We supply standby power to hospitals and data centres, and our customers now ask for a complete outdoor diesel generator set that arrives in one piece. We need a design for an enclosed set that carries its own fuel and runs unattended.

1. Carry a load of 900 kW at power factor 0.8, three-phase, 277/480 V, 60 Hz, as standby duty.
2. Start by itself when the mains fail and accept load within 10 s.
3. Run for 24 hours at full load without refuelling.
4. If the fuel tank leaks, hold at least 110% of its contents and give a signal.
5. Ship no longer than 9.2 m and no higher than 4.0 m. The width must stay within the 2,590 mm road limit.
6. Weigh no more than 18 t without fuel, and lift by crane in one piece.
7. Take the site cables from below. Their conduits rise from the concrete pad in one group, 330 x 240 mm overall. The cables end in NEMA four-hole lugs.
8. Work outdoors at up to 40 °C. Keep out rain and rodents.
9. Make no more than 85 dB(A) at 7 m at full load.
10. Give service access from both long sides, through doorways at least 1.0 m wide and 1.8 m high in the clear. The doors must stay open in wind.
11. Have an emergency stop that can be pressed from outside, no more than 1.9 m above the pad.
12. We need 300 sets a year.

The maker cuts, folds and welds steel and winds its own alternators; engines are bought. It will not build press tools for pieces needed fewer than 1,000 times a year.

---

**What the load asks of the engine**

The next standard rating above 900 kW is 1,000 kW. At 480 V and power factor 0.8 that is 1,000,000 / (1.732 x 480 x 0.8) = 1,503 A. Four poles at 1,800 rpm give 60 Hz.

The bought V12 gives 5,900 N m x 188.5 rad/s = 1,112 kW. I allow 48 kW for alternator losses and about 38 kW for the cooling fan, which leaves 1,026 kW.

At 0.205 kg/kWh and 0.845 kg/L the engine burns 1,112 x 0.205 / 0.845 = 270 L/h. A day needs 6,480 L, or 6.8 m³ of tank at 95% full.

**Where the fuel, silencers and air go**

| Choice | Taken | Rejected, and why |
|---|---|---|
| Fuel | Flat tank under the set, 630 mm high | Tank across one end: 6.8 / (2.28 x 2.4) = 1.24 m more length, and it blocks the air path |
| Silencers | Upright in a bay behind the radiator | Lying on the roof: 3,630 + 508 = 4,138 mm, over 4.0 m |
| House | Bolted sheet panels, 8,000 mm long with end modules | Freight container: 6.06 m is too short for 4.2 m of machinery, a 0.9 m silencer bay and 2.2 m of air modules; 12.2 m is too long |
| Alternator | One bearing, bolted to the engine | Two bearings and a coupling: a second machine to align on the skid |

Air runs straight through: louvres and splitters, alternator, engine, radiator, silencer bay, discharge. A bulkhead with a rubber skirt round the radiator stops hot air from returning.

**A tank that also carries the engine**

The inner tank is 6,890 x 2,280 x 520 mm inside. It lies on square tubes in a closed outer basin. The supply tube ends 30 mm above its floor, so about 7.2 m³ is usable from 95% full.

The cables pass through a welded well. Its narrowest opening is 368 x 268 mm, at the basin floor. A gap across the whole tank would cost about 1.4 hours of fuel.

Eight spring isolators rated at 15 kN carry the open set, estimated at 7,860 kg, or 9.6 kN each on average. They stand on four solid bearers of 150 x 50 mm. Spanning between the base rails alone, a channel of that size with 6 mm walls would see 9.6 kN x 719 mm / 7,840 mm³ = 880 MPa. Each bearer rests on the deck above a line of spacer tube, baffle, second spacer and runner, which takes the load to the pad.

**Keeping a 3 mm air gap**

A cast adaptor locates the alternator's frame on the SAE 0 flywheel housing. Four 1.5 mm spring steel discs drive the rotor, and one 6320 bearing carries its far end. Six M16 screws on a 542.9 mm circle pass 5,900 / (0.271 x 6) = 3.6 kN each.

**From stator to site cables**

Copper bars of 80 x 10 mm carry 1,503 / 800 = 1.9 A/mm² in full section. Across two 13.5 mm lug holes this rises to 2.8 A/mm². The three phase bars pass through current transformers to a 1,600 A breaker. A standard one carries only 80% continuously, 1,280 A, and 900 kW draws 1,353 A; a 100% rated type must be specified, which the model doesn't do yet. Its load pads and the neutral bar have the NEMA hole pattern, once each. This current takes several parallel cables per phase, so how their lugs share a pad must be worked out before release. A copper pad with the same holes stands on the earth bar: the bar itself takes only M10 lugs, and its 100 mm above the cabinet's floor is too little for lug and bend. The pad's lower holes are 310 mm above that floor; with 90 mm of lug below them, 220 mm are left for the bend.

**Moving the heat out**

The radiator and two charge coolers are rated at 650 kW together. For a 25 K rise the air flow is 650 / (1.1 x 1.0 x 25) = 24 m³/s. The narrowest passage at each end is the rodent screen: 432 slots of 370 x 17 mm give 2.7 m², so air passes at about 9 m/s. The belt halves the fan's speed to 900 rpm, and its 1,420 mm tips run at 67 m/s.

**Doors that hold themselves open**

Each side has two openings of 1,572 x 2,150 mm with paired leaves. A stay's pin runs in a slot in each leaf's upper rail. The slot's end stops the leaf at 90 degrees. As the leaf swings back, the pin drops into a catch and holds it at about 82 degrees.

**Pieces, materials and processes at 300 sets a year**

| Family | Material | Process and what it asks |
|---|---|---|
| Tank, base, skid, radiator frame | Mild steel S235 | Laser, brake and weld; ribs and baffles snipped clear of bends; the isolators' bearers sawn from bar |
| Walls, doors, roof | Steel DC01, mostly 2 mm | Laser and brake; flanges stop short at corners |
| Louvre blades, 8,100 a year | DC01 | Roll-formed; one constant section |
| Splitter trays, 5,400 a year; door and drip rails | DC01 | Pressed; volume carries the tools |
| Stator and exciter cores | Electrical steel M400-50A | Stacked 0.5 mm sheets |
| Shaft, hub | Steel C45 | Turned; shrink seats ground on the shaft |
| Adaptor; end bracket; shaft fan | Ductile iron; cast iron; aluminium A356 | Cast, then turned where they locate |
| Bars; their supports | Copper ETP; GPO-3 laminate | Laser and brake; sawn and drilled |
| Linings | Foam; ceramic fibre board in the roof and beside the silencers | Sawn slabs, glued |

Engine, breaker, radiator cores, isolators, air cleaners, batteries, heaters, hinges and latches are bought. Two 5 kW heaters keep the coolant warm. Four 12 V batteries in two strings give 24 V for cranking.

**Order of assembly**

1. Weld the inner tank, close it in the basin, bolt on the lifting base with 16 M16 bolts and add the tank fittings.
2. Build the alternator and couple it to the engine on the skid; add cabinet, heaters, cleaners and radiator.
3. Lower this open set onto the isolators; connect hoses and batteries.
4. Erect walls and doors, then exhausts, bulkhead and silencers.
5. Close the roof, add the end modules and fit the rain caps.

**Lifting**

Four 20 mm lugs on the base have 45 mm eyes. If two carry everything, each takes 16,420 x 9.81 / 2 = 81 kN. With a 40 mm shackle pin, the bearing stress in the eye is 81,000 / (40 x 20) = 101 MPa. The slings need a spreader that holds them outside the drip rails, which are 2,506 mm across. The base rail's upper flange ends only 5 mm inboard of the eyes' centres, so a shackle will bear on its edge; bolt-on brackets must carry the eyes clear of flange and wall, and come off for the road. They have to be worked out before the test lift.

In the air the pad no longer holds up the isolators' bearers, and channels would see the 880 MPa above. That is why they are solid: at an isolator's full 15 kN they see 15,000 x 719 / 62,500 = 173 MPa, against a yield of 215 MPa for S235 this thick, and they weigh 4 x 2.34 m x 48 kg/m = 450 kg more than channels. As they sag they still lean on the tank, whose floor welds must be inspected after the test lift.

**Check against the brief**

| Need | Verdict |
|---|---|
| 1. 900 kW | Engine and alternator met by calculation: rated 1,000 kW; missed at the breaker until the 100% rated type is specified |
| 2. Load in 10 s | Missed: the start signal from the site is not wired, and the control board has no input for it; both have to be worked out. Load within 10 s of that signal is to be tested |
| 3. 24 hours | Met by calculation: 7,200 / 270 = 26.7 hours |
| 4. Leak held, signalled | Met: the basin holds 9.2 m³ net of steel and cable well, against 7.6 m³ of fuel, about 120%; float switch near its floor |
| 5. Size | Met: 8,307 x 2,564 x 3,632 mm against 9,200 x 2,590 x 4,000 mm, with vent elbow and shut rain caps; the tank's new vent pipes must keep within the limits |
| 6. 18 t, one lift | Missed for the lift until the brackets under Lifting are worked out, and then to be test-lifted; estimated 16,420 kg, to be weighed |
| 7. Cables from below | Entry met: 368 x 268 mm opening for 330 x 240 mm of conduits. NEMA pads for phases, neutral and earth, but room for all parallel lugs isn't shown |
| 8. 40 °C and rain | To be tested |
| 8. Rodents | Missed for mice, which pass a 17 mm slot; a finer mesh would cost air passage. 5 mm mesh must replace the slots and cover the gaps round the conduits and, in the roof, round the exhaust outlets; the air flow has to be worked out |
| 9. 85 dB(A) | To be tested |
| 10. Doorways | Met: about 1.1 m between caught leaves at their rails, 2.0 m under the stays, against 1.0 and 1.8 m; hold in wind to be tested |
| 11. Outside stop | Met: 1,726 mm above the pad, limit 1,900 mm |
| 12. 300 a year | Not shown: processes chosen for it, but shop hours per set have to be worked out; not costed |

**Weak spots I accept or must settle**

- The tank under the floor puts the display 2,380 mm above the pad. Operators need a step: a platform must stand there against the wall, its floor below the leaves' lower edges at 936 mm and its handrail outside their swing.
- The tank's normal vent ends at 3,300 mm and its emergency vent at 760 mm, both inside the silencer bay. Hot silencers stand there, so both must be piped outside on every set; the pipes have to be sized.
- A channel's flanges would press the 5 mm deck about 60 mm beside the spacer tubes. If each isolator's load spread over 400 mm, the deck would see about 170 MPa. The solid bearers lie over the tubes themselves; a strain measurement must still confirm it.
- Engine overhaul means lifting off the roof.

The lifting brackets, vent pipes, platform, start input, mesh, 100% rated breaker and layout of the parallel lugs are not yet in the model below, and hold up its release.

design.py (build123d, millimetres) builds the pieces and their assembly, and ends with product, the parts list, where each made piece names the folder of its shop programs. Its other words: bodies: what moves as one, the first standing still; joins: how the copies of a body hold; joints: a tree, each at 0 in the pose drawn; stops: copies that meet at the end of a range; loops: pins that close a linkage; couples: gears, screws, belts and cables; cables: drawn only; order: each copy with the way it comes from, and how far; show: about six seconds of the product at work; yearly: how many are made in a year; spec: the ratings, loads, sizes and flows of such a product; drives: what moves each axis; tools: tool points with their payload; harnesses: wires and cables with their ends, holds and runs, cut to length. Part 1 of 12:

FILE: design.py
"""Enclosed 1,000 kW standby diesel generator set on a double-walled fuel tank.

x runs from the air intake to the discharge. The right side of the set is -y.
"""
import math
from typing import NamedTuple

from build123d import *


# ================================================================ sizes

LENGTH = 8000
SHEET = 2  # 14 gauge
DIE_OPENING = 8  # of the brake, in thicknesses
PUNCH_R = 4

# Tank
TANK_L, TANK_H, TANK_T = 7030, 630, 6
WEB_Y, FOOT_Y = 1169, 1265  # inner face of the side channels, edge of their flanges
RIB_X, RIB_T = (425, 570, 1880, 2880, 4780), 8
LIFT_RIB_X, LIFT_RIB_T, LIFT_RIB_EYE_Z, EYE_D = (1735, 3750, 5790), 15, 475, 45
TUBE, TUBE_WALL = 25, 2  # runners and spacers
BASIN_T, DECK_T, DECK_Z = 5, 5, 615
INNER_X, INNER_L, INNER_Y, INNER_T = 35, 6890, 1145, 5
INNER_Z = 2 * TUBE + BASIN_T
INNER_TOP = DECK_Z - DECK_T - TUBE
INNER_H = INNER_TOP - INNER_Z
BAFFLE_X, BAFFLE_T = [600 + 500 * k for k in range(13)], 5
RUNNER_X = BAFFLE_X[::2]
WELL_AT, WELL_SIZE, WELL_T, WELL_R = (2130, 560), (400, 300), 8, 20  # cable entry from below
NPT2, NPT2_PITCH, BOSS_D, BOSS_H, THREAD_IN = 60, 2.2, 76, 65, 20  # 2 inch NPT
NPT5, NPT5_PITCH, VENT_BOSS_D = 141, 3.175, 165  # 5 inch NPT
BOSS_RIM, BOSS_THREAD = 12, 30  # collar that the deck lies on, and threaded length
BOSS_PILOT, BOSS_PLAY = 4, 0.3  # spigot that locates a boss in its plate
BOSS_TOP = INNER_TOP + BOSS_H
PORTS = {"Fill pipe": (4020, -900), "Fuel gauge": (4300, -900), "Supply tube": (3720, -720), "Return tube": (3920, -720),
         "Level switch": (3200, -900), "Normal vent": (6406, -300)}
RELIEF_AT, LEAK_AT = (6406, 0), (6965, 300)
ELBOW_Y, ELBOW_Z, ELBOW_OUT, ELBOW_RISE = 960, 525, 223, 140
FILL_TOP, BARB_D, BARB_BORE, BARB_TOP, PUSH_ON_BORE = 960, 19, 15, 55, 18.4

# Lifting base
BASE_H, BASE_T, BASE_END_T, BASE_LUG_T, BASE_LUG_Y = 220, 8, 10, 20, 1282
BASE_Z = TANK_H + BASE_H
BASE_LUG_X = (1880, 5790)
BASE_BOLT_X, BASE_BOLT_Y = [135 + 960 * k for k in range(8)], 1230
BEARER_W, BEARER_H, BEARER_T = 150, 50, 6
PAD_SIZE, PAD_PITCH, PAD_EARTH_Y = (110, 320, 20), 190, 140
BEARER_TOP = DECK_Z + BEARER_H
PAD_Z = BEARER_TOP + PAD_SIZE[2]
ISOLATOR_X, ISOLATOR_Y = RUNNER_X[2:6], 450
BASE_FLOOR_Z, BASE_FLOOR_T = 650, 3
DRAIN_X, DRAIN_Z, DRAIN_D = (1960, 2030), 740, 27
TIE_HOLE, TIE_PITCH, CROSS_RUN = 7, 24, (28, 150)  # pairs of holes for cable ties; where a conduit crosses the first bearer

# House
HOUSE_X0, HOUSE_X1, WALL_Y, WALL_D, WALL_TOP = 1110, 6870, 1225, 78, 3400
WALL_H = WALL_TOP - BASE_Z
EAVE_Z, RIDGE_Z, ROOF_SEAM_X = 3555, 3630, 3700
ROOF_SLOPE = math.degrees(math.atan2(RIDGE_Z - EAVE_Z, WALL_Y))
BULKHEAD_X, BULKHEAD_Y, BULKHEAD_SCREW_Y = 5942, 1145, (-500, 500)
RAFTER_X, ROOF_LINING_L = [(HOUSE_X0 + ROOF_SEAM_X) / 2, ROOF_SEAM_X, (ROOF_SEAM_X + BULKHEAD_X) / 2, BULKHEAD_X], 1050
ROOF_EYE_X, ROOF_EYE_Z = (1760, 3645), 3500
JAMB_W, POST_W, OPENING_W, OPENING_H, SILL_H = 430, 184, 1572, 2150, 82
OPENING_X = (HOUSE_X0 + JAMB_W, HOUSE_X0 + JAMB_W + OPENING_W + POST_W)
OPENING_Z = BASE_Z + SILL_H
HEADER_Z = OPENING_Z + OPENING_H
HEADER_H = WALL_TOP - HEADER_Z
FRONT_JAMB_X = OPENING_X[1] + OPENING_W
PANEL_X = FRONT_JAMB_X + JAMB_W
PANEL_W = HOUSE_X1 - PANEL_X
LIP, SEAL_W, SEAL_T = 30, 12, 10
WALL_BOLT_IN, SEAM_SCREW_IN = 22, 45  # from the outer skin
LINING_T, LINING_EDGE, STOP_ROOM = 50, 25, 50
DRIP_OVER, DRIP_OUT, DRIP_SCREW_Z, DRIP_PITCH = 32, 28, 3133, 356
STOP_X, STOP_Z, STOP_HOLE, STOP_TRAVEL = 5074, 1726, 22.5, 6  # 22 mm device

# Doors: measured from the hinge axis at half height, x toward the free edge, y inward
DOOR_Z = OPENING_Z + OPENING_H / 2
DOOR_GAP, DOOR_H, DOOR_D, DOOR_OPEN = 3, OPENING_H - 8, 66, 90
LEAF_W = {1: 807, -1: 754}  # by hand: hinged at the left, at the right
HINGE_OUT, HINGE_RISE, HINGE_H, HINGE_W, HINGE_T, HINGE_PIN, KNUCKLE_D = 7, 700, 76, 40, 3, 6, 13
HINGE_HOLES = [(26, -22), (26, 22)]
DOOR_BACK, LIP_BACK = HINGE_OUT + DOOR_D, HINGE_OUT + WALL_D
LATCH_EDGE, DISH_D, DISH_HOLE, DISH_BODY, SPINDLE_D = 88, 120, 100, 99.4, 12
ROD_D, ROD_OFFSET, ROD_THROW, ROLLER_D, ROD_TIP = 10, 22, 28, 16, OPENING_H / 2 - 8
ROD_Y = LIP_BACK + ROLLER_D / 2
RAIL_Z, RAIL_T, RAIL_W = (980, -950), 3, 57
STAY_PIVOT, STAY_L, STAY_PIN, TRACK_Y, STAY_Z = (330, 130), 300, 10, 112, 992
TRACK_W, CATCH_AT, CATCH_L, CATCH_ANGLE = STAY_PIN + 0.4, 10.5, 12, -60
STAY_T, STAY_BAR_T, ASTRAGAL = 6, 12, 18
CORD_D, CORD_AT, CORD_DROP = 4, (250, 26), 900  # pull cord that holds a stay's pin clear of the catch

# End modules
END_Y, END_TOP, END_CHAMFER, END_FLANGE = 1193, 3440, 110, 32  # END_Y: inner face of the sides
END_H = END_TOP - SHEET - BASE_Z
END_SCREW_Y = 1211
INTAKE_SEAM_X, OUTLET_SEAM_X = 520, 7350
BLADES, BLADE_Z, BLADE_PITCH, BLADE_W, BLADE_RISE, BLADE_T = 9, 955, 259, 268, 23, SHEET
BLADE_ROWS = ((2, 0), (240, 135))  # x and rise of each staggered row; the discharge has the first only
ROW_Z = [990 + BLADE_PITCH * k for k in range(BLADES + 1)]
CHEEK_SCREW_X, SPLITTER_SCREW_X = (200, 488), (635, 1005)
SPLITTER_X, OUTLET_SPLITTER_X, SPLITTER_W, SPLITTER_H, SPLITTER_T = 600, 6890, 440, 90, 1.5
SCREEN_W, SCREEN_T = 1186, 1.5
GABLE_SCREW_Z, GABLE_PITCH = 3482, 300
LIFT_PLATE_X, LIFT_PLATE_Z, LIFT_PLATE = (583, 7427), 3380, (80, 80, 16)

# Exhaust outlets
OUTLET_X, OUTLET_Y, OUTLET_D, OUTLET_TOP = (BULKHEAD_X + HOUSE_X1) / 2, 880, 273, 3610
FLAP_D, FLAP_HINGE, FLAP_OPEN, FLAP_PIN = 330, (-190, 13), 75, 8
SILENCER_FOOT_X = 290

# Skid
SKID_X0, SKID_X1, SKID_Z, SKID_TOP, SKID_T = 2365, 5930, 820, 1075, 8
SKID_WEB_Y, SKID_Y = 382, 500  # inner face of the webs, edge of the flanges
SKID_H = SKID_TOP - SKID_Z
SKID_EYE_X, SKID_EYE_D, SKID_RIB_X = (2950, 4900), 104, (3527, 4714)
CROSS_X, CROSS_W, CROSS_H = (2460, 3200, 4770, 5480), 160, 80
CROSS_TIE_Y, CROSS_TIE_DROP, RAIL_TIE = (170, -170), 55, (4500, 470)
LACING_D, LACING_BEND, LACING_Y, LACING_Z = 10, 20, 350, 1135  # rod that carries the conduits

# Engine and alternator: x from the flywheel housing's face, z from the shaft
FLY_X, SHAFT_Z = 3340, 1490
SKID_LEVEL = SKID_TOP - SHAFT_Z
SAE_BORE, SAE_CIRCLE, SAE_RIM = 647.7, 679.5, 711  # SAE 0 housing
DISC_D, DISC_CIRCLE, DISC_FLOOR, DISC_T, DISCS = 571.5, 542.9, 15.7, 1.5, 4  # SAE 18 flywheel
BLOCK_X0, BLOCK_X1, GEAR_CASE_X, BLOCK_PAD_Y, PAN_RAIL_Z, JOURNAL_D = 220, 1390, 1470, 290, -215, 150
BANK_ANGLE, DECK_H, DECK_W, HEAD_H = 25, 480, 250, 135
BORE, STROKE, BORE_PITCH, CRANK_MID = 140, 165, 180, 790  # twelve cylinders, 30.5 L
CYLINDER_X = [CRANK_MID + BORE_PITCH * (k - 2.5) for k in range(6)]
THROWS, BAY_W, CHEEK_T, COUNTERWEIGHT_R, MAIN_CAP = (0, 120, 240, 240, 120, 0), 136, 22, 150, (260, 130)
ROD_L, BIG_END_W, SMALL_END_W, CRANK_PIN_D, PISTON_PIN_D, CROWN_H, SKIRT_H = 300, 44, 50, 100, 56, 96, 55
LINER_D, LINER_L, JACKET_W, JACKET_DEPTHS, WATER_HOLE_D, GALLERY_Z, GALLERY_D = 160, 275, 210, (30, 190), 14, 285, 30
VALVE_AT, VALVE_D, COVER_H, PORT_Z, PORT_H, INLET_W, OUTLET_W = (28, 30), 42, 70, 70, 44, 100, 58
SUMP_X0, SUMP_X1, SUMP_Y, SUMP_Z, SUMP_T = 270, 1335, 235, -500, 6
MOUNT_Y, MOUNT_T, MOUNT_BOLT_X, MOUNT_BOLT_Z = 480, 20, (65, 150), (-23, -134)
MANIFOLD_Y, MANIFOLD_X, PUMP_Z = 530, {-1: 250, 1: 300}, {-1: 0, 1: -70}  # by side
TURBO_X, TURBO_Y, TURBO_Z = {-1: 610, 1: 670}, 220, 806  # compressor face, by side
CHARGE_Y, HOT_Z, COLD_Z, CHARGE_END_X, PIPE_D, PIPE_WALL, PIPE_BEND = 470, 974, 820, 1450, 100, 4, 150
WATER_Y, WATER_Z, WATER_END_X = -340, -330, 1510
STACK_X, STACK_Z = 1105, 1050  # exhaust flanges
HEAT_RETURN, HEAT_FEED = (150, 420), (1282, -65)  # x, z of the heaters' barbs
FUEL_IN, FUEL_OUT, OIL_DRAIN, WATER_DRAIN_X = (454, -65), (660, -238), (1000, -370), 1370
FAN_RISE, CRANK_PULLEY_D, FAN_PULLEY_D, BELT_X, BELT_W, BELT_T, FAN_X, FAN_D = 570, 220, 440, 1610, 80, 6, 1950, 1420
IDLER_AT, IDLER_D, IDLER_PIN, TENSIONER_AT = (-185, 200), 100, 30, (-185, 330)
LOOM_X, LOOM_END_X, LOOM_Y, LOOM_Z, PICKUP_X, PICKUP_ANGLE = 440, 1330, 480, 310, 135, -50
PLUS_STUD, MINUS_STUD, CHARGE_STUD = (450, 455, -80), (610, 385, -105), (GEAR_CASE_X + 175, 385, 25)
STARTER_AT, SOLENOID_AT, RELAY_AT, BOOT = (365, -105), (455, -95), (266, 400), (26, 30)
FUEL_BLOCK_X, FUEL_BLOCK_Y, FUEL_BLOCK_TOP, JUNCTION_X, JUNCTION_TOP, LINE_D = (570, 622), 345, -130, 860, -190, 10  # right, and left
COOLER_Y, FLANGE_Y, FLANGE_Z = 305, 495, 365  # oil cooler's cover; bolted flange under the intake manifolds
BELT_GUARD = (520, 1070, 250)  # wide, high, deep

BARREL_X0, BARREL_X1, BARREL_D, BARREL_T = -1250, -160, 750, 10
RING_BORE, RING_T, RING_CIRCLE = 670, 30, 700
FOOT_X0, FOOT_X1, FOOT_Z, FOOT_T, GUSSET_X, GUSSET_T = -975, -260, -400, 30, (-868, -578, -358), 15
INLET_X0, INLET_X1, INLET_ANGLE, INLET_SPAN, GRILLE_T = -1218, -1002, 123, 64, 1.5
ADAPTOR_D, ADAPTOR_BORE, ADAPTOR_FLANGE, SPIGOT, ADAPTOR_WINDOW = 650, 620, 20, 5, (84, 205)
BRACKET_X, BRACKET_RIM, COVER_X, COVER_D = -1365, 32, -1497, (305, 235)
BEARING_X, BEARING = -1337, (100, 215, 47)  # 6320
GRIP, SHRINK = 0.04, 0.09  # interference of pressed seats, and of those that are shrunk on the shaft
HUB_X, HUB_BORE, HUB_FLANGE_X, KEY = -110, 130, -50, (90, 32, 18)  # DIN 6885 key
POLE_W, POLE_ROOT, POLE_SHOE, COIL_BUILD, AIR_GAP, ROTOR_BORE = 130, 110, 175, 42, 3, 140
SHOE_W, DAMPER_D, DAMPER_R, DAMPER_T, WEDGE_T = 240, 10, 209, 5, 20
EXCITER_BORE, RECTIFIER_X, RECTIFIER_BORE, MAGNET_BORE, MAGNET_HUB_D = 115, -1115, 125, 60, 110
CARRIER_D, CARRIER_CIRCLE, SINK_D, SINK_BORE, SINK_T, SINK_GAP, DIODE_R, DIODE_H = 200, 170, 240, 140, 8, 16, 100, 28
LANDING, LUG_T, CLAMP_RING_T = 40, 20, 10
NUT_THREAD, NUT_PITCH, NUT_D, NUT_T = 95, 2, 125, 17  # DIN 981 KM 19
SHAFT_FAN_D, SHAFT_FAN_BORE, SHAFT_FAN_T, HUB_D, DISC_BORE = 500, 200, 10, 260, 160


class Core(NamedTuple):
    """A slotted stack from x, and the winding that stands out by overhang at each end."""
    x: float
    length: float
    outside: float
    bore: float
    slots: int
    slot_w: float
    slot_r: tuple
    overhang: float
    ends_r: tuple


STATOR = Core(-940, 640, 660, 450, 72, 12, (224, 277), 125, (229, 305))
EXCITER_FIELD = Core(-1215, 70, 430, 300, 14, 26, (145, 183), 25, (152, 184))
EXCITER_ROTOR = Core(-1215, 70, 297, EXCITER_BORE, 21, 12, (112, 150), 25, (105, 145))
PILOT_STATOR = Core(-1430, 40, 210, 141, 12, 14, (68, 86), 16, (72, 88))
EXCITER_CIRCLE, PILOT_CIRCLE, PILOT_LEAD_R = 400, 196, 145

# Terminal box and breaker cabinet
SADDLE_X0, SADDLE_X1, SADDLE_Y, SADDLE_Z, SADDLE_T = 2092, 2697, 398, 1605, 5
EARTH_BOSS_AT, EARTH_BOSS_D, EARTH_BOSS_HOLE = (2150, 1840), 46, 25
BOX_X0, BOX_X1, BOX_Y, BOX_Z0, BOX_Z1, BOX_FLANGE = 1940, 2831, 418, 1928, 2492, 55
CABINET_X0, CABINET_X1, CABINET_Z0, CABINET_Z1 = 1700, 2825, 1440, 2540
CABINET_D, PARTITION_X = 262, 2500
KNOCKOUT = (480, 170)  # in the cabinet's floor, cut out on site for the gland plate of the load cables
EARTH_BAR, EARTH_PAD_X, EARTH_PAD_H, FOOT_EARTH_AT = (200, 20, 40), -30, 290, (-178, 10)
BREAKER_X, BREAKER_Z, BREAKER, POLE_PITCH, HANDLE_THROW = 2150, 1950, (420, 220, 380), 115, 40
BAR_W, BAR_T, BAR_Z, BAR_Y0, BAR_Y1, NEUTRAL_X, LOAD_Z = 80, 10, 2300, -100, 520, 2430, 1540
BEAM_Y, BEAM, TRANSFORMER_Y = (20, 330), (50, 40), 160
BOX_ROD_Y, BOX_ROD_Z, FLOOR_TIE = 290, 2170, (2200, 290)
LEADS_AT, LEAD_PITCH, LEAD_HOLE, CLEAT = (2350, -48), (24, 38), 18.5, (130, 600, 10)
NEMA_PITCH, NEMA_HOLE = 44.45, 14.3  # NEMA four-hole pad
BOARD_AT, BOARD, BOARD_R, STANDOFF_D, STANDOFF_H = (2665, 2130), (220, 180, 1.6), 3, 7.1, 12
DISPLAY_Z, DISPLAY, DISPLAY_SOCKET = 2380, (190, 140), (50, -40)
GROMMET_X, GROMMET_Z, GROMMET_HOLE, GROMMET_BORE, TRIP_AT = (2594, 2706, 2744), 2330, 20, 9.5, (480, 1950)
GLAND_X, GLAND_Y, GLAND_HOLE, GLAND_BORE, BOND_Z = (2597, 2654), 550, 20.4, 13, 1660  # gland hole M20

# Air cleaners
STAND_X0, STAND_X1, STAND_Z, STAND_T, SHELF_X0, SHELF_X1, SHELF_Z = 3378, 3544, 1583, 6, 2960, 3560, 2640
CLEANER_X, CLEANER_L, CLEANER_D, CLEANER_Z = 2922, 630, 330, 2812  # on the right; the left one follows its turbocharger
ELEMENT_D = 250
INTAKE_X, INTAKE_D, INTAKE_Z0, INTAKE_Z1, HOSE_WALL = 3765, 170, 2396, 2670, 6

# Radiator
FAN_Z = SHAFT_Z + FAN_RISE
SHROUD_X, SHROUD_H, SHROUD_Y = 5320, 1540, 955
RADIATOR_X, RADIATOR_Y, RADIATOR_TOP, FRAME_T, FRAME_FLANGE = 5600, 950, 3140, 6, 55
COOLER_D, CORE_X, CORE_D, TUBE_PITCH, TUBE_W, MATRIX_H = 120, 5735, 180, 50, 14, SHROUD_H - 20
COOLANT_SWITCH, COOLANT_SWITCH_L = (880, 3030), 45
TOP_STUB_Z, LOW_STUB_Y, LOW_STUB_Z, STUB_X = 2905, 730, 1215, 5540
HOSE_L, HOSE_LAP, CLAMP_W = 150, 30, 16
GUARD_R, GUARD_NECK_R, STAY_END, STAY_ROD_D, STAY_ROD_BEND = 745, 125, (840, 2770), 32, 80
RADIATOR_PAD_X, RADIATOR_PAD = 5670, (110, 50, 25)

# Exhaust
EXHAUST_D, EXHAUST_WALL, EXHAUST_Z, BELLOWS_TOP, SHIELD_D, ELBOW_LEG, EXHAUST_BEND = 152.4, 4, 3290, 3070, 186, 220, 600
SILENCER_D, SILENCER_T, SILENCER_TOP, SILENCER_FLOOR, SILENCER_BAFFLES, SILENCER_PLATE = 508, 4, 3440, 1100, (2250,), 12
SILENCER_INLET_X, SILENCER_PORT, OUTLET_FOOT = 6080, 152.5, 1350
HOT_GAP = 14  # round the pipes in roof and bulkhead: they grow by 10 when hot

# Heaters and batteries
HEATER_X, HEATER_Y, HEATER_Z0, HEATER_Z1, HEATER_D, HEATER_INLET_Z = 4145, 555, 890, 1300, 85, 1010
HEATER_GLAND, JUNCTION_GLANDS = 62, (((-108, -25, 60), (-1, 0, 0)), ((-108, 30, 95), (-1, 0, 0)), ((0, 45, -20), (0, 0, -1)))  # mouth and way out
TRAY_X, TRAY_Y, TRAY_Z, TRAY, TRAY_LEG_W = 4200, 625, 800, (701, 337, 30), 70
BATTERY, BATTERY_PITCH, BATTERY_ROD = (173, 330, 215), 173.5, 240  # group 31
POSTS, POST_CLAMP_H, POST_STUD_X = ((-120, 19.5), (120, 17.9)), 14, 34  # battery posts + and -: place and foot, taper 1 in 9
POST_STUD_H, POST_NUT_TOP, FUSE_H = 24, 12, 26
SMALL_HOSE_D, SHORT_HOSE_L, LONG_HOSE_L, CLIP_W, JOINER_BEND, JOINER_WALL = 29, 112, 220, 12, 40, 1.5
TEE_Z, TEE, TEE_THREAD, VALVE_H, BARB_L, HOSE_GAP = 1227, (60, 40, 70), 21, 58, 40, 8  # thread G1/2

# ================================================================ features

ADD, CUT = Mode.ADD, Mode.SUBTRACT
UP, DOWN, FRONT, REAR, LEFT, RIGHT = (0, 0, 1), (0, 0, -1), (1, 0, 0), (-1, 0, 0), (0, 1, 0), (0, -1, 0)
SIDES = (-1, 1)  # right, left
PLANES = {"x": Plane.YZ, "y": Plane.XZ, "z": Plane.XY}
AXES = {"x": Vector(FRONT), "y": Vector(LEFT), "z": Vector(UP)}
STANDING = (Align.CENTER, Align.CENTER, Align.MIN)
HANGING = (Align.CENTER, Align.CENTER, Align.MAX)
ACROSS = Rot(0, 0, 90) * Rot(180, 0, 0)  # a channel from side to side, its back up


def level(axis, at):
    """The sketch plane across an axis; its coordinates are the other two, in the order x, y, z."""
    return Plane(AXES[axis] * at, PLANES[axis].x_dir, PLANES[axis].z_dir)


def spot(point, out):
    """A place whose z axis points out of a face."""
    return Plane(origin=point, z_dir=out).location


def polar(radius, degrees):
    return radius * math.cos(math.radians(degrees)), radius * math.sin(math.radians(degrees))


def circle_of(count, d, start=0):
    return [polar(d / 2, start + 360 * k / count) for k in range(count)]


def spread(count, pitch, middle=0):
    return [middle + pitch * (k - (count - 1) / 2) for k in range(count)]


def oblong(u0, u1, v0, v1, r=0):
    return [(u0, v0, r), (u1, v0, r), (u1, v1, r), (u0, v1, r)]


def symmetric(half):
    """The corners of one half, and of its mirror image about u = 0."""
    return [*half, *((-c[0], *c[1:]) for c in reversed(half) if c[0])]


def outline(plane, corners):
    """A sketch through corners (u, v), or (u, v, radius) where they are rounded."""
    with BuildSketch(plane) as sketch:
        Polygon(*[c[:2] for c in corners], align=None)
        for u, v, *r in corners:
            if r and r[0]:
                fillet(sketch.vertices().sort_by_distance((u, v, 0))[0], r[0])
    return sketch.sketch


def prism(axis, corners, start, end, mode=ADD):
    extrude(outline(level(axis, min(start, end)), corners), abs(end - start), dir=AXES[axis], mode=mode)


def block(x0, x1, y0, y1, z0, z1, mode=ADD):
    with Locations(((x0 + x1) / 2, (y0 + y1) / 2, (z0 + z1) / 2)):
        Box(abs(x1 - x0), abs(y1 - y0), abs(z1 - z0), mode=mode)


def rounds(axis, centres, d, start, end, mode=ADD, bore=0):
    """Round bosses or tubes along an axis."""
    with BuildSketch(level(axis, min(start, end))) as sketch:
        with Locations(*centres):
            Circle(d / 2)
            if bore:
                Circle(bore / 2, mode=CUT)
    extrude(sketch.sketch, abs(end - start), dir=AXES[axis], mode=mode)


def holes(axis, centres, d, start, end):
    rounds(axis, centres, d, start, end, CUT)


def hexagons(axis, centres, flats, start, end):
    with BuildSketch(level(axis, min(start, end))) as sketch:
        with Locations(*centres):
            RegularPolygon(flats / 2, 6, major_radius=False)
    extrude(sketch.sketch, abs(end - start), dir=AXES[axis])


def windows(axis, centres, size, r, start, end, mode=CUT):
    """Like rectangles with corner radius r, cut along an axis."""
    with BuildSketch(level(axis, min(start, end))) as sketch:
        with Locations(*centres):
            RectangleRounded(*size, r) if r else Rectangle(*size)
    extrude(sketch.sketch, abs(end - start), dir=AXES[axis], mode=mode)


def turned(axis, profile, centre=(0, 0), mode=ADD):
    """Revolves corners (along the axis, radius) about a line through centre."""
    origin = level(axis, 0).from_local_coords((*centre, 0))
    plane = Plane(origin, x_dir=AXES[axis], z_dir=UP if axis != "z" else LEFT)
    revolve(outline(plane, profile), Axis(origin, AXES[axis]), mode=mode)


def stepped(*steps, bore=0):
    """The profile of a stepped round: start, then diameter and end of each step."""
    ends, sizes = steps[::2], steps[1::2]
    return [(ends[0], bore / 2), *((at, d / 2) for k, d in enumerate(sizes) for at in ends[k:k + 2]), (ends[-1], bore / 2)]


def led_in(profile, size=1):
    """Chamfers the square outside corners of a turned profile."""
    corners = [Vector(c[:2]) for c in profile]
    sense = sum(a.cross(b).Z for a, b in zip(corners, corners[1:] + corners[:1]))
    result = []
    for given, before, p, after in zip(profile, corners[-1:] + corners, corners, corners[1:] + corners[:1]):
        a, b = (p - before).normalized(), (after - p).normalized()
        square = len(given) == 2 and p.Y > 0 and abs(a.dot(b)) < 1e-6 and a.cross(b).Z * sense > 0
        result += [tuple(q)[:2] for q in (p - a * size, p + b * size)] if square else [given]
    return result


def pipe(route, d, bend, bore=0, mode=ADD):
    """A rod, tube or hose along a route whose corners have the radius bend."""
    with BuildLine() as path:
        FilletPolyline(*route, radius=bend) if len(route) > 2 else Line(*route)
    with BuildSketch(Plane(origin=route[0], z_dir=Vector(route[1]) - Vector(route[0]))) as section:
        Circle(d / 2)
        if bore:
            Circle(bore / 2, mode=CUT)
    sweep(section.sketch, path.wire(), mode=mode)


def from_start(route):
    return [Vector(p) - Vector(route[0]) for p in route]


def bend_radius(t):
    """What air bending gives inside, to half a millimetre; thin sheet takes the radius of the punch."""
    return max(PUNCH_R, round(2 * 0.16 * DIE_OPENING * t) / 2)


def relief(t):
    """How far a flange stops short of a corner where two bends meet."""
    return t + bend_radius(t) + 0.5


def strip(line, t):
    """The section of a sheet that lies to the left of a line and is bent at its corners."""
    points = [Vector(p) for p in line]
    ways = [(b - a).normalized() for a, b in zip(points, points[1:])]
    near, far, r = [], [], bend_radius(t)
    for p, a, b in zip(points, [ways[0], *ways], [*ways, ways[-1]]):
        q = p + Vector(-a.Y - b.Y, a.X + b.X) * (t / (1 + a.dot(b)))
        turn = round(a.cross(b).Z, 6)
        near.append((p.X, p.Y, turn and r + t * (turn > 0)))
        far.append((q.X, q.Y, turn and r + t * (turn < 0)))
    return near + far[::-1]


def folded(axis, line, t, start, end):
    prism(axis, strip(line, t), start, end)


def trough(width, depth, lips=(0, 0), t=SHEET):
    """The outer line of a U. A positive lip turns outward from its flange, a negative one inward."""
    first, last = ([(0, depth - t), (-lip, depth - t)] if lip > 0 else [(0, depth), (-lip, depth)] if lip else [(0, depth)] for lip in lips)
    return [*first[::-1], (0, 0), (width, 0), *((width - u, v) for u, v in last)]


def pan(width, height, depth, side_lips=(0, 0), end_lips=(0, 0), t=SHEET):
    """A panel in the xz plane with four flanges toward +y. end_lips: top, bottom."""
    gap = relief(t)
    folded("z", trough(width, depth, side_lips, t), t, gap, height - gap)
    folded("x", [(v, height - u) for u, v in trough(height, depth, end_lips, t)], t, gap, width - gap)


def mirrored(piece, plane=Plane.XZ):
    with BuildPart() as other:
        add(piece)
        mirror(about=plane, mode=Mode.REPLACE)
    return other.part


# ================================================================ fastenings

class Screws(NamedTuple):
    """A set of like screws. grip: what they clamp. Without a nut, the part behind is tapped."""
    d: float
    length: float
    grip: float
    places: list
    nut: bool = False


# by thread: across flats, head height, nut height, pitch, clearance hole
HEX = {5: (8, 3.5, 4.7, 0.8, 5.5), 6: (10, 4, 5.2, 1, 6.6), 8: (13, 5.3, 6.8, 1.25, 9), 10: (16, 6.4, 8.4, 1.5, 11),
       12: (18, 7.5, 10.8, 1.75, 13.5), 16: (24, 10, 14.8, 2, 17.5), 20: (30, 12.5, 18, 2.5, 22)}
TAPPING = {4.8: (9.1, 4, 3.8, 5.5, 7), 6.3: (12, 5.2, 5, 7, 10)}  # collar across, head height, pilot hole, clearance hole, across flats
LOCK_NUTTED = ("Box bolt", "Mount bolt", "Foot bolt")  # ISO 7040, where the engine shakes them
SCREWS = {}
AT = {}  # the places of each piece's copies


def drill(body, piece, *sets):
    """Cuts the clearance, pilot and tapped holes that these screws need in any copy of the piece."""
    box, drills = body.part.bounding_box(), []
    for name in sets:
        s = SCREWS[name]
        thread, clear = TAPPING[s.d][2:4] if s.d in TAPPING else (s.d, HEX[s.d][4])
        with BuildPart() as tool:
            Cylinder(clear / 2, s.grip, align=HANGING)
            if not s.nut:
                Cylinder(thread / 2, s.length + 0.6 * s.d, align=HANGING)
        mine = {tuple(round(v, 1) for v in p.position): p for p in (at.inverse() * p for at in AT[piece] for p in s.places)}
        drills += [p * tool.part for point, p in mine.items() if all(lo - s.length < v < hi + s.length for v, lo, hi in zip(point, box.min, box.max))]
    add(drills, mode=CUT)


def make_screw(name):
    s = SCREWS[name]
    with BuildPart() as screw:
        if s.d in TAPPING:
            collar, high, _, _, flats = TAPPING[s.d]
            turned("z", stepped(-s.length, s.d, 0, collar, high / 4))
            hexagons("z", [(0, 0)], flats, 0, high)
        else:
            hexagons("z", [(0, 0)], HEX[s.d][0], 0, HEX[s.d][1])
            Cylinder(s.d / 2, s.length, align=HANGING)
    return screw.part


def hexagon_nut(d, locking=False):
    with BuildPart() as nut:
        hexagons("z", [(0, 0)], HEX[d][0], 0, HEX[d][2])
        if locking:
            with Locations((0, 0, HEX[d][2])):
                Cone(0.47 * HEX[d][0], 0.4 * HEX[d][0], 0.3 * d, align=STANDING)
        Hole(d / 2)
    return nut.part


def make_nut(name):
    return hexagon_nut(SCREWS[name].d, name in LOCK_NUTTED)


def fasten(name, d, length, grip, places, nut=False):
    SCREWS[name] = Screws(d, length, grip, places, nut)
    AT[name] = places
    if nut:
        AT[name + " nut"] = [p * Pos(0, 0, -grip) * Rot(180, 0, 0) for p in places]


# ================================================================ fuel tank

def outboard(x, y, z, side):
    """A place on one side whose y axis points outward."""
    return Pos(x, side * y, z) * Rot(0, 0, 90 - 90 * side)


BASIN_L = TANK_L - 2 * TANK_T
AT["Tank side"] = [Pos(TANK_T, s * WEB_Y, TANK_H / 2) * Rot(90 - 90 * s, 0, 0) for s in SIDES]
AT["Tank rear end"] = [Pos(0, 0, 0)]
AT["Tank front end"] = [Pos(TANK_L - TANK_T, 0, 0)]
AT["Tank rib"] = [outboard(x, WEB_Y + TANK_T, TANK_T, s) for s in SIDES for x in RIB_X]
AT["Tank lifting rib"] = [outboard(x, WEB_Y + TANK_T, TANK_T, s) for s in SIDES for x in LIFT_RIB_X]
AT["Tank runner"] = [Pos(x, 0, 0) for x in RUNNER_X]
AT["Basin floor"] = [Pos(0, 0, TUBE)]
AT["Tank spacer"] = [Pos(x, 0, z) for z, row in ((TUBE + BASIN_T, RUNNER_X), (INNER_TOP, ISOLATOR_X)) for x in row]
AT["Inner tank bottom"] = AT["Inner tank top"] = [Pos(INNER_X, 0, INNER_Z)]
AT["Inner tank end"] = [Pos(x, 0, INNER_Z) for x in (INNER_X - INNER_T, INNER_X + INNER_L)]
AT["Tank baffle"] = [Pos(x, 0, INNER_Z + INNER_T) for x in BAFFLE_X if abs(x - WELL_AT[0]) > WELL_SIZE[0] / 2]
AT["Well baffle"] = [Pos(x, 0, INNER_Z + INNER_T) for x in BAFFLE_X if abs(x - WELL_AT[0]) < WELL_SIZE[0] / 2]
AT["Cable well"] = [Pos(*WELL_AT, TUBE + BASIN_T)]
AT["Tank deck"] = [Pos(0, 0, DECK_Z - DECK_T)]
AT["Tank boss"] = [*(Pos(*at, INNER_TOP) for at in PORTS.values()), Pos(*LEAK_AT, DECK_Z)]
AT["Vent boss"] = [Pos(*RELIEF_AT, INNER_TOP), spot((0, ELBOW_Y, ELBOW_Z), REAR)]
AT["Vent elbow"] = [Pos(-BOSS_H, ELBOW_Y, ELBOW_Z)]
AT["Basin vent lid"] = [Pos(-ELBOW_OUT, ELBOW_Y, ELBOW_Z + ELBOW_RISE)]
AT["Emergency vent"] = [Pos(*RELIEF_AT, BOSS_TOP)]
AT["Leak switch"] = [Pos(*LEAK_AT, DECK_Z + BOSS_H)]
AT["Fill cap"] = [Pos(*PORTS["Fill pipe"], FILL_TOP)]
AT.update({name: [Pos(*at, BOSS_TOP)] for name, at in PORTS.items()})


def make_tank_side():
    reach, half = FOOT_Y - WEB_Y, TANK_H / 2
    with BuildPart() as side:
        folded("x", [(reach, half), (0, half), (0, -half), (reach, -half)], TANK_T, 0, BASIN_L)
        drill(side, "Tank side", "Base bolt")  # the lower flange's holes take the anchors
    return side.part


def make_tank_rear_end():
    with BuildPart() as end:
        prism("x", oblong(-FOOT_Y, FOOT_Y, 0, TANK_H, 3), 0, TANK_T)
        holes("x", [(ELBOW_Y, ELBOW_Z)], VENT_BOSS_D + BOSS_PLAY, 0, TANK_T)
    return end.part


def make_tank_front_end():
    with BuildPart() as end:
        prism("x", oblong(-FOOT_Y, FOOT_Y, 0, TANK_H, 3), 0, TANK_T)
        holes("x", [(s * (FOOT_Y - EYE_D), TANK_H - 90) for s in SIDES], EYE_D, 0, TANK_T)
    return end.part


def gusset(reach, height, snip=12):
    """The outline of a plate in a channel, snipped clear of its bends."""
    return [(snip, 0), (reach, 0), (reach, height), (snip, height), (0, height - snip), (0, snip)]


RIB_OUTLINE = gusset(FOOT_Y - WEB_Y - TANK_T, TANK_H - 2 * TANK_T)


def make_tank_rib():
    with BuildPart() as rib:
        prism("x", RIB_OUTLINE, -RIB_T / 2, RIB_T / 2)
    return rib.part


def make_tank_lifting_rib():
    with BuildPart() as rib:
        prism("x", RIB_OUTLINE, -LIFT_RIB_T / 2, LIFT_RIB_T / 2)
        holes("x", [(EYE_D, LIFT_RIB_EYE_Z)], EYE_D, -LIFT_RIB_T, LIFT_RIB_T)
    return rib.part


def square_tube(half):
    with BuildPart() as tube:
        windows("y", [(0, TUBE / 2)], (TUBE, TUBE), 2 * TUBE_WALL, -half, half, ADD)
        windows("y", [(0, TUBE / 2)], (TUBE - 2 * TUBE_WALL,) * 2, TUBE_WALL, -half, half)
    return tube.part


def make_tank_runner():
    return square_tube(WEB_Y - 10)


def make_tank_spacer():
    return square_tube(INNER_Y - 40)


def make_basin_floor():
    with BuildPart() as floor:
        block(TANK_T, TANK_L - TANK_T, -WEB_Y, WEB_Y, 0, BASIN_T)
        windows("z", [WELL_AT], [v - 4 * WELL_T for v in WELL_SIZE], WELL_R, 0, BASIN_T)
    return floor.part


def on_inner(at):
    return at[0] - INNER_X, at[1]


def make_inner_tank_bottom():
    with BuildPart() as shell:
        folded("x", [(-INNER_Y, 0), (INNER_Y, 0), (INNER_Y, INNER_H - INNER_T)], INNER_T, 0, INNER_L)
        windows("z", [on_inner(WELL_AT)], WELL_SIZE, WELL_R, 0, INNER_T)
    return shell.part


def make_inner_tank_top():
    with BuildPart() as shell:
        folded("x", [(INNER_Y, INNER_H), (-INNER_Y, INNER_H), (-INNER_Y, INNER_T)], INNER_T, 0, INNER_L)
        windows("z", [on_inner(WELL_AT)], WELL_SIZE, WELL_R, INNER_H - INNER_T, INNER_H)
        holes("z", [on_inner(at) for at in PORTS.values()], BOSS_D + BOSS_PLAY, INNER_H - INNER_T, INNER_H)
        holes("z", [on_inner(RELIEF_AT)], VENT_BOSS_D + BOSS_PLAY, INNER_H - INNER_T, INNER_H)
    return shell.part


def make_inner_tank_end():
    with BuildPart() as end:
        prism("x", oblong(-INNER_Y, INNER_Y, 0, INNER_H, 3), 0, INNER_T)
    return end.part


def tank_baffle(left):
    right, high = INNER_T - INNER_Y, INNER_H - 2 * INNER_T
    with BuildPart() as baffle:
        prism("x", [(left - 60, 0), (left, 60), (left, high - 60), (left - 60, high), (right + 60, high), (right, high - 60), (right, 60), (right + 60, 0)], -BAFFLE_T / 2, BAFFLE_T / 2)
        holes("x", [(y, high / 2) for y in spread(3, 720) if y < left], 240, -BAFFLE_T, BAFFLE_T)
    return baffle.part


def make_tank_baffle():
    return tank_baffle(INNER_Y - INNER_T)


def make_well_baffle():
    return tank_baffle(WELL_AT[1] - WELL_SIZE[1] / 2)


def make_cable_well():
    high = DECK_Z - TUBE - BASIN_T
    with BuildPart() as well:
        windows("z", [(0, 0)], WELL_SIZE, WELL_R, 0, high, ADD)
        windows("z", [(0, 0)], [v - 2 * WELL_T for v in WELL_SIZE], WELL_R - WELL_T, 0, high)
    return well.part


def make_tank_deck():
    with BuildPart() as deck:
        block(TANK_T, TANK_L - TANK_T, -WEB_Y, WEB_Y, 0, DECK_T)
        windows("z", [WELL_AT], WELL_SIZE, WELL_R, 0, DECK_T)
        holes("z", PORTS.values(), BOSS_D + 2, 0, DECK_T)
        holes("z", [RELIEF_AT], VENT_BOSS_D + 2, 0, DECK_T)
        holes("z", [LEAK_AT], BOSS_D + BOSS_PLAY, 0, DECK_T)
    return deck.part


def boss_profile(d, thread_d):
    return led_in(stepped(-BOSS_PILOT, d, 0, d + 2 * BOSS_RIM, TUBE, d, BOSS_H, bore=thread_d), 0.5)


def make_tank_boss():
    with BuildPart() as boss:
        turned("z", boss_profile(BOSS_D, NPT2))
    return boss.part


def make_vent_boss():
    with BuildPart() as boss:
        turned("z", boss_profile(VENT_BOSS_D, NPT5))
    return boss.part


def make_vent_elbow():
    """Street elbow on the basin's emergency vent."""
    x = BOSS_H - ELBOW_OUT
    with BuildPart() as elbow:
        pipe([(0, 0, 0), (x, 0, 0), (x, 0, ELBOW_RISE)], 152, 85, bore=126)
        rounds("x", [(0, 0)], NPT5, 0, THREAD_IN, bore=126)
        turned("x", led_in(stepped(-70, 168, -35, bore=140), 3))
        turned("z", led_in(stepped(ELBOW_RISE - 35, 168, ELBOW_RISE, bore=140), 3), (x, 0))
    return elbow.part


def make_basin_vent_lid():
    """Keeps the rain out of the basin, and lifts in a fire."""
    with BuildPart() as lid:
        turned("z", [(0, 0), (0, 56), (-45, 56), (-45, 62), (0, 62), (0, 72), (14, 72, 6), (18, 0)])
    return lid.part


def make_emergency_vent():
    with BuildPart() as vent:
        turned("z", [(-THREAD_IN, 63), (-THREAD_IN, NPT5 / 2), (0, NPT5 / 2), (0, 80), (70, 80), (70, 100), (100, 100, 15), (110, 0), (85, 0), (85, 63)])
    return vent.part


def make_normal_vent():
    with BuildPart() as vent:
        turned("z", [(-THREAD_IN, 26), (-THREAD_IN, NPT2 / 2), (2640, NPT2 / 2), (2640, 50), (2600, 50), (2600, 54), (2650, 54, 8), (2650, 0), (2640, 0), (2640, 26)])
        holes("x", [(0, 2620)], 30, -40, 40)
    return vent.part


def make_fill_pipe():
    with BuildPart() as neck:
        turned("z", stepped(-THREAD_IN, NPT2, FILL_TOP - BOSS_TOP, bore=52))
    return neck.part


def make_fill_cap():
    with BuildPart() as cap:
        turned("z", [(-THREAD_IN, NPT2 / 2), (-THREAD_IN, 42), (0, 42), (0, 52), (24, 52, 14), (28, 0), (0, 0), (0, NPT2 / 2)])
        block(48, 72, -4, 4, 0, 16)
        holes("y", [(63, 8)], 9, -4, 4)  # for a padlock
    return cap.part


def tank_plug():
    rounds("z", [(0, 0)], NPT2, -THREAD_IN, 0)
    hexagons("z", [(0, 0)], 65, 0, 14)


def make_fuel_gauge():
    with BuildPart() as gauge:
        tank_plug()
        turned("z", stepped(-560, 44, -500, 10, -THREAD_IN))
        turned("z", [(14, 0), (14, 31), (45, 31, 8), (45, 0)])
    return gauge.part


def make_level_switch():
    with BuildPart() as switch:
        tank_plug()
        turned("z", stepped(-400, 42, -360, 10, -150, 42, -110, 10, -THREAD_IN))
        rounds("z", [(0, 0)], 50, 14, 55)
    return switch.part


def make_leak_switch():
    with BuildPart() as switch:
        tank_plug()
        turned("z", stepped(-640, 42, -600, 10, -THREAD_IN))
        rounds("z", [(0, 0)], 50, 14, 55)
    return switch.part


def dip_tube(depth):
    with BuildPart() as tube:
        tank_plug()
        rounds("z", [(0, 0)], BARB_D, -depth, BARB_TOP)
        Hole(BARB_BORE / 2)
    return tube.part


def make_supply_tube():
    return dip_tube(560)


def make_return_tube():
    return dip_tube(400)


# ================================================================ lifting base

SILENCER_PAD_X = spread(2, 2 * SILENCER_FOOT_X, OUTLET_X)
PADS = [*((x, s * ISOLATOR_Y) for x in ISOLATOR_X for s in SIDES), *((x, s * OUTLET_Y) for x in SILENCER_PAD_X for s in SIDES)]
AT["Base rail right"] = [Pos(BASE_END_T, -WEB_Y, TANK_H)]
AT["Base rail left"] = [Pos(BASE_END_T, WEB_Y, TANK_H)]
AT["Base rear end"] = [Pos(0, 0, TANK_H)]
AT["Base front end"] = [Pos(LENGTH - BASE_END_T, 0, TANK_H)]
AT["Base lug"] = [outboard(x, WEB_Y + BASE_T, TANK_H + BASE_T, s) for s in SIDES for x in BASE_LUG_X]
AT["Isolator bearer"] = [Pos(x, 0, BEARER_TOP) for x in ISOLATOR_X]
AT["Base bearer"] = [Pos(x, 0, BEARER_TOP) * ACROSS for x in SILENCER_PAD_X]
AT["Bearer pad"] = [Pos(*at, PAD_Z) for at in PADS]
AT["Base floor"] = [Pos(TANK_L, 0, BASE_FLOOR_Z)]
AT["Base closer"] = [Pos(x + SPLITTER_W - 1, 0, z) for x, z in ((SPLITTER_X, DECK_Z), (OUTLET_SPLITTER_X, BASE_FLOOR_Z + BASE_FLOOR_T))]
fasten("Base bolt", 16, 35, TANK_T + BASE_T, [Pos(x, s * BASE_BOLT_Y, TANK_H + BASE_T) for s in SIDES for x in BASE_BOLT_X], nut=True)


def make_base_rail_left():
    with BuildPart() as rail:
        folded("x", [(WALL_Y - WEB_Y, BASE_H), (0, BASE_H), (0, 0), (FOOT_Y - WEB_Y, 0)], BASE_T, 0, LENGTH - 2 * BASE_END_T)
        drill(rail, "Base rail left", "Base bolt", "Wall bolt", "Sill bolt", "Module bolt")
    return rail.part


def make_base_rail_right():
    with BuildPart() as rail:
        add(mirrored(make_base_rail_left()))
        holes("y", [(x - BASE_END_T, DRAIN_Z - TANK_H) for x in DRAIN_X], DRAIN_D, -BASE_T, 0)
    return rail.part


def make_base_rear_end():
    with BuildPart() as end:
        prism("x", symmetric([(FOOT_Y, 0), (FOOT_Y, BASE_H - 40, 20), (WALL_Y, BASE_H)]), 0, BASE_END_T)
    return end.part


def make_base_front_end():
    with BuildPart() as end:
        prism("x", symmetric([(FOOT_Y, 0), (BASE_LUG_Y, 50, 30), (BASE_LUG_Y, BASE_H - 60, 40), (WALL_Y, BASE_H)]), 0, BASE_END_T)
        holes("x", [(s * BASE_BOLT_Y, BASE_H / 2) for s in SIDES], EYE_D, 0, BASE_END_T)
    return end.part


def make_base_lug():
    root, high = WEB_Y + BASE_T, BASE_H - 2 * BASE_T
    with BuildPart() as lug:
        prism("x", [(12, 0), (FOOT_Y - root, 0), (BASE_LUG_Y - root, 45, 30), (BASE_LUG_Y - root, high - 55, 40), (WALL_Y - root, high), (12, high), (0, high - 12), (0, 12)],
              -BASE_LUG_T / 2, BASE_LUG_T / 2)
        holes("x", [(BASE_BOLT_Y - root, high / 2)], EYE_D, -BASE_LUG_T, BASE_LUG_T)
    return lug.part


def stock_channel(width, height, wall, half):
    """A length along x that lies on its back."""
    prism("x", symmetric([(width / 2, 0), (width / 2, height), (width / 2 - wall, height), (width / 2 - wall, wall)]), -half, half)


def make_isolator_bearer():  # solid, as nothing holds up its middle in a lift
    with BuildPart() as bearer:
        block(-BEARER_W / 2, BEARER_W / 2, -WEB_Y, WEB_Y, -BEARER_H, 0)
    return bearer.part


def make_base_bearer():
    with BuildPart() as bearer:
        stock_channel(BEARER_W, BEARER_H, BEARER_T, WEB_Y)
        drill(bearer, "Base bearer", "Bulkhead screw")
    return bearer.part


def make_bearer_pad():
    with BuildPart() as pad:
        windows("z", [(0, 0)], PAD_SIZE[:2], 8, -PAD_SIZE[2], 0, ADD)
        holes("z", [(0, y) for y in spread(2, PAD_PITCH)], 12, -PAD_SIZE[2], 0)  # M12
        holes("z", [(0, PAD_EARTH_Y)], 10, -PAD_SIZE[2], 0)  # M10, for an earth lead
    return pad.part


def make_base_floor():
    with BuildPart() as floor:
        block(0, LENGTH - BASE_END_T - TANK_L, -WEB_Y, WEB_Y, 0, BASE_FLOOR_T)
        holes("z", [(900, y) for y in spread(3, 1000)], 12, 0, BASE_FLOOR_T)  # rain drains
    return floor.part


def make_base_closer():  # shuts the base under a rodent screen
    with BuildPart() as closer:
        block(-BASE_FLOOR_T, 0, -WEB_Y, WEB_Y, 0, BASE_Z - DECK_Z)
    return closer.part


# ================================================================ walls

def on_wall(x, width, z, side):
    """The lower left corner of a panel as seen from outside; its y axis points inward."""
    return Pos(x, -WALL_Y, z) if side < 0 else Pos(x + width, WALL_Y, z) * Rot(0, 0, 180)


def both_walls(xs, width, z):
    return [on_wall(x, width, z, s) for s in SIDES for x in xs]


def within(piece, points, out):
    """The same places on each copy of a piece."""
    return [at * spot(p, out) for at in AT[piece] for p in points]


POST_X = OPENING_X[0] + OPENING_W
SEAM_Z = spread(3, 900, WALL_H / 2)
AT["Rear jamb right"], AT["Rear jamb left"] = ([Pos(HOUSE_X0, s * WALL_Y, BASE_Z)] for s in SIDES)
AT["Front jamb right"], AT["Front jamb left"] = ([Pos(FRONT_JAMB_X, s * WALL_Y, BASE_Z)] for s in SIDES)
AT["Door post"] = both_walls([POST_X], POST_W, BASE_Z)
AT["Door header"] = AT["Header lining"] = both_walls(OPENING_X, OPENING_W, HEADER_Z)
AT["Rear sill"] = both_walls(OPENING_X[:1], OPENING_W, BASE_Z)
AT["Front sill"] = both_walls(OPENING_X[1:], OPENING_W, BASE_Z)
AT["Wall panel"] = both_walls([PANEL_X], PANEL_W, BASE_Z)
AT["Wall lining"] = [at * Pos(x, 0, 0) for at in AT["Wall panel"] for x in (0, PANEL_W / 2 - LINING_EDGE)]
AT["Jamb lining"] = both_walls([HOUSE_X0, FRONT_JAMB_X], JAMB_W, BASE_Z)
AT["Drip rail"] = AT["Door header"]
AT["Hole plug"] = [spot((STOP_X, -WALL_Y, STOP_Z), RIGHT)]
AT["Stop switch"] = AT["Stop button"] = AT["Stop switch ring"] = [spot((STOP_X, WALL_Y, STOP_Z), LEFT)]
WALL_BOLT_X = [*spread(2, 250, HOUSE_X0 + JAMB_W / 2), POST_X + POST_W / 2, *spread(2, 250, FRONT_JAMB_X + JAMB_W / 2), *spread(3, 495, PANEL_X + PANEL_W / 2)]
ROOF_SCREW_X = [*WALL_BOLT_X[:3], FRONT_JAMB_X + JAMB_W / 2, *spread(2, 990, PANEL_X + PANEL_W / 2), *(x + OPENING_W / 2 for x in OPENING_X)]
fasten("Wall bolt", 8, 12, SHEET, [Pos(x, s * (WALL_Y - WALL_BOLT_IN), BASE_Z + SHEET) for s in SIDES for x in WALL_BOLT_X])
fasten("Sill bolt", 10, 25, SHEET + BASE_T, [Pos(x, s * (WALL_Y - WALL_BOLT_IN), BASE_Z + SHEET) for s in SIDES for x0, count in zip(OPENING_X, (3, 4))
                                             for x in spread(count, 495, x0 + OPENING_W / 2)], nut=True)
fasten("Seam screw", 6.3, 16, SHEET, [*(spot((PANEL_X - SHEET, s * (WALL_Y - SEAM_SCREW_IN), BASE_Z + z), REAR) for s in SIDES for z in SEAM_Z),
                                      *(p for x, out in ((SHEET, FRONT), (OPENING_W - SHEET, REAR))
                                        for p in within("Door header", [(x, SEAM_SCREW_IN, z) for z in spread(2, 180, HEADER_H / 2)], out))])
fasten("Roof screw", 6.3, 16, SHEET, [*(spot((x, s * (WALL_Y - SEAM_SCREW_IN), WALL_TOP - SHEET), DOWN) for s in SIDES for x in ROOF_SCREW_X),
                                      *(spot((BULKHEAD_X + 18, y, WALL_TOP - SHEET), DOWN) for y in BULKHEAD_SCREW_Y)])
fasten("Drip screw", 6.3, 16, SHEET, within("Drip rail", [(x, -SHEET, DRIP_SCREW_Z - HEADER_Z) for x in spread(5, DRIP_PITCH, OPENING_W / 2)], RIGHT))


def trim_lip(x0, x1):
    """Leaves an upright's lip only between sill and header."""
    for z0, z1 in ((0, SILL_H + 1), (SILL_H + OPENING_H - 1, WALL_H)):
        block(x0, x1, WALL_D - relief(SHEET), WALL_D, z0, z1, CUT)

def make_rear_jamb_right():
    with BuildPart() as jamb:
        pan(JAMB_W, WALL_H, WALL_D, side_lips=(0, LIP))
        trim_lip(JAMB_W - SHEET, JAMB_W + LIP)
        drill(jamb, "Rear jamb right", "Wall bolt", "Seam screw", "Roof screw", "Hinge screw", "Module screw")
    return jamb.part


def make_rear_jamb_left():
    return mirrored(make_rear_jamb_right())


def make_front_jamb_right():
    with BuildPart() as jamb:
        pan(JAMB_W, WALL_H, WALL_D, side_lips=(LIP, 0))
        trim_lip(-LIP, SHEET)
        holes("y", [(STOP_X - FRONT_JAMB_X, STOP_Z - BASE_Z)], STOP_HOLE, 0, SHEET)
        drill(jamb, "Front jamb right", "Wall bolt", "Seam screw", "Roof screw", "Hinge screw")
    return jamb.part


def make_front_jamb_left():
    return mirrored(make_front_jamb_right())


def make_door_post():
    with BuildPart() as post:
        pan(POST_W, WALL_H, WALL_D, side_lips=(LIP, LIP))
        trim_lip(-LIP, SHEET)
        trim_lip(POST_W - SHEET, POST_W + LIP)
        drill(post, "Door post", "Wall bolt", "Seam screw", "Roof screw", "Hinge screw")
    return post.part


def notch_lip(z0, z1):
    """Shortens a level lip to lie between those of the uprights."""
    for x in (0, OPENING_W - LIP - 1):
        block(x, x + LIP + 1, WALL_D - relief(SHEET), WALL_D, z0, z1, CUT)


def make_door_header():
    with BuildPart() as header:
        pan(OPENING_W, HEADER_H, WALL_D, end_lips=(0, LIP))
        notch_lip(-LIP, SHEET)
        drill(header, "Door header", "Seam screw", "Roof screw", "Drip screw")
    return header.part


def door_sill(name):
    with BuildPart() as sill:
        folded("x", [(v, SILL_H - u) for u, v in trough(SILL_H, WALL_D, (LIP, 0))], SHEET, 0, OPENING_W)
        notch_lip(SILL_H - SHEET, SILL_H + LIP)
        drill(sill, name, "Sill bolt")
    return sill.part


def make_rear_sill():
    return door_sill("Rear sill")


def make_front_sill():
    return door_sill("Front sill")


def make_wall_panel():
    with BuildPart() as panel:
        pan(PANEL_W, WALL_H, WALL_D)
        drill(panel, "Wall panel", "Wall bolt", "Seam screw", "Roof screw", "Module screw")
    return panel.part


def lining(width, height, bottom=LINING_EDGE, t=LINING_T):
    with BuildPart() as slab:
        block(LINING_EDGE, width - LINING_EDGE, SHEET, SHEET + t, bottom, height - LINING_EDGE)
    return slab.part
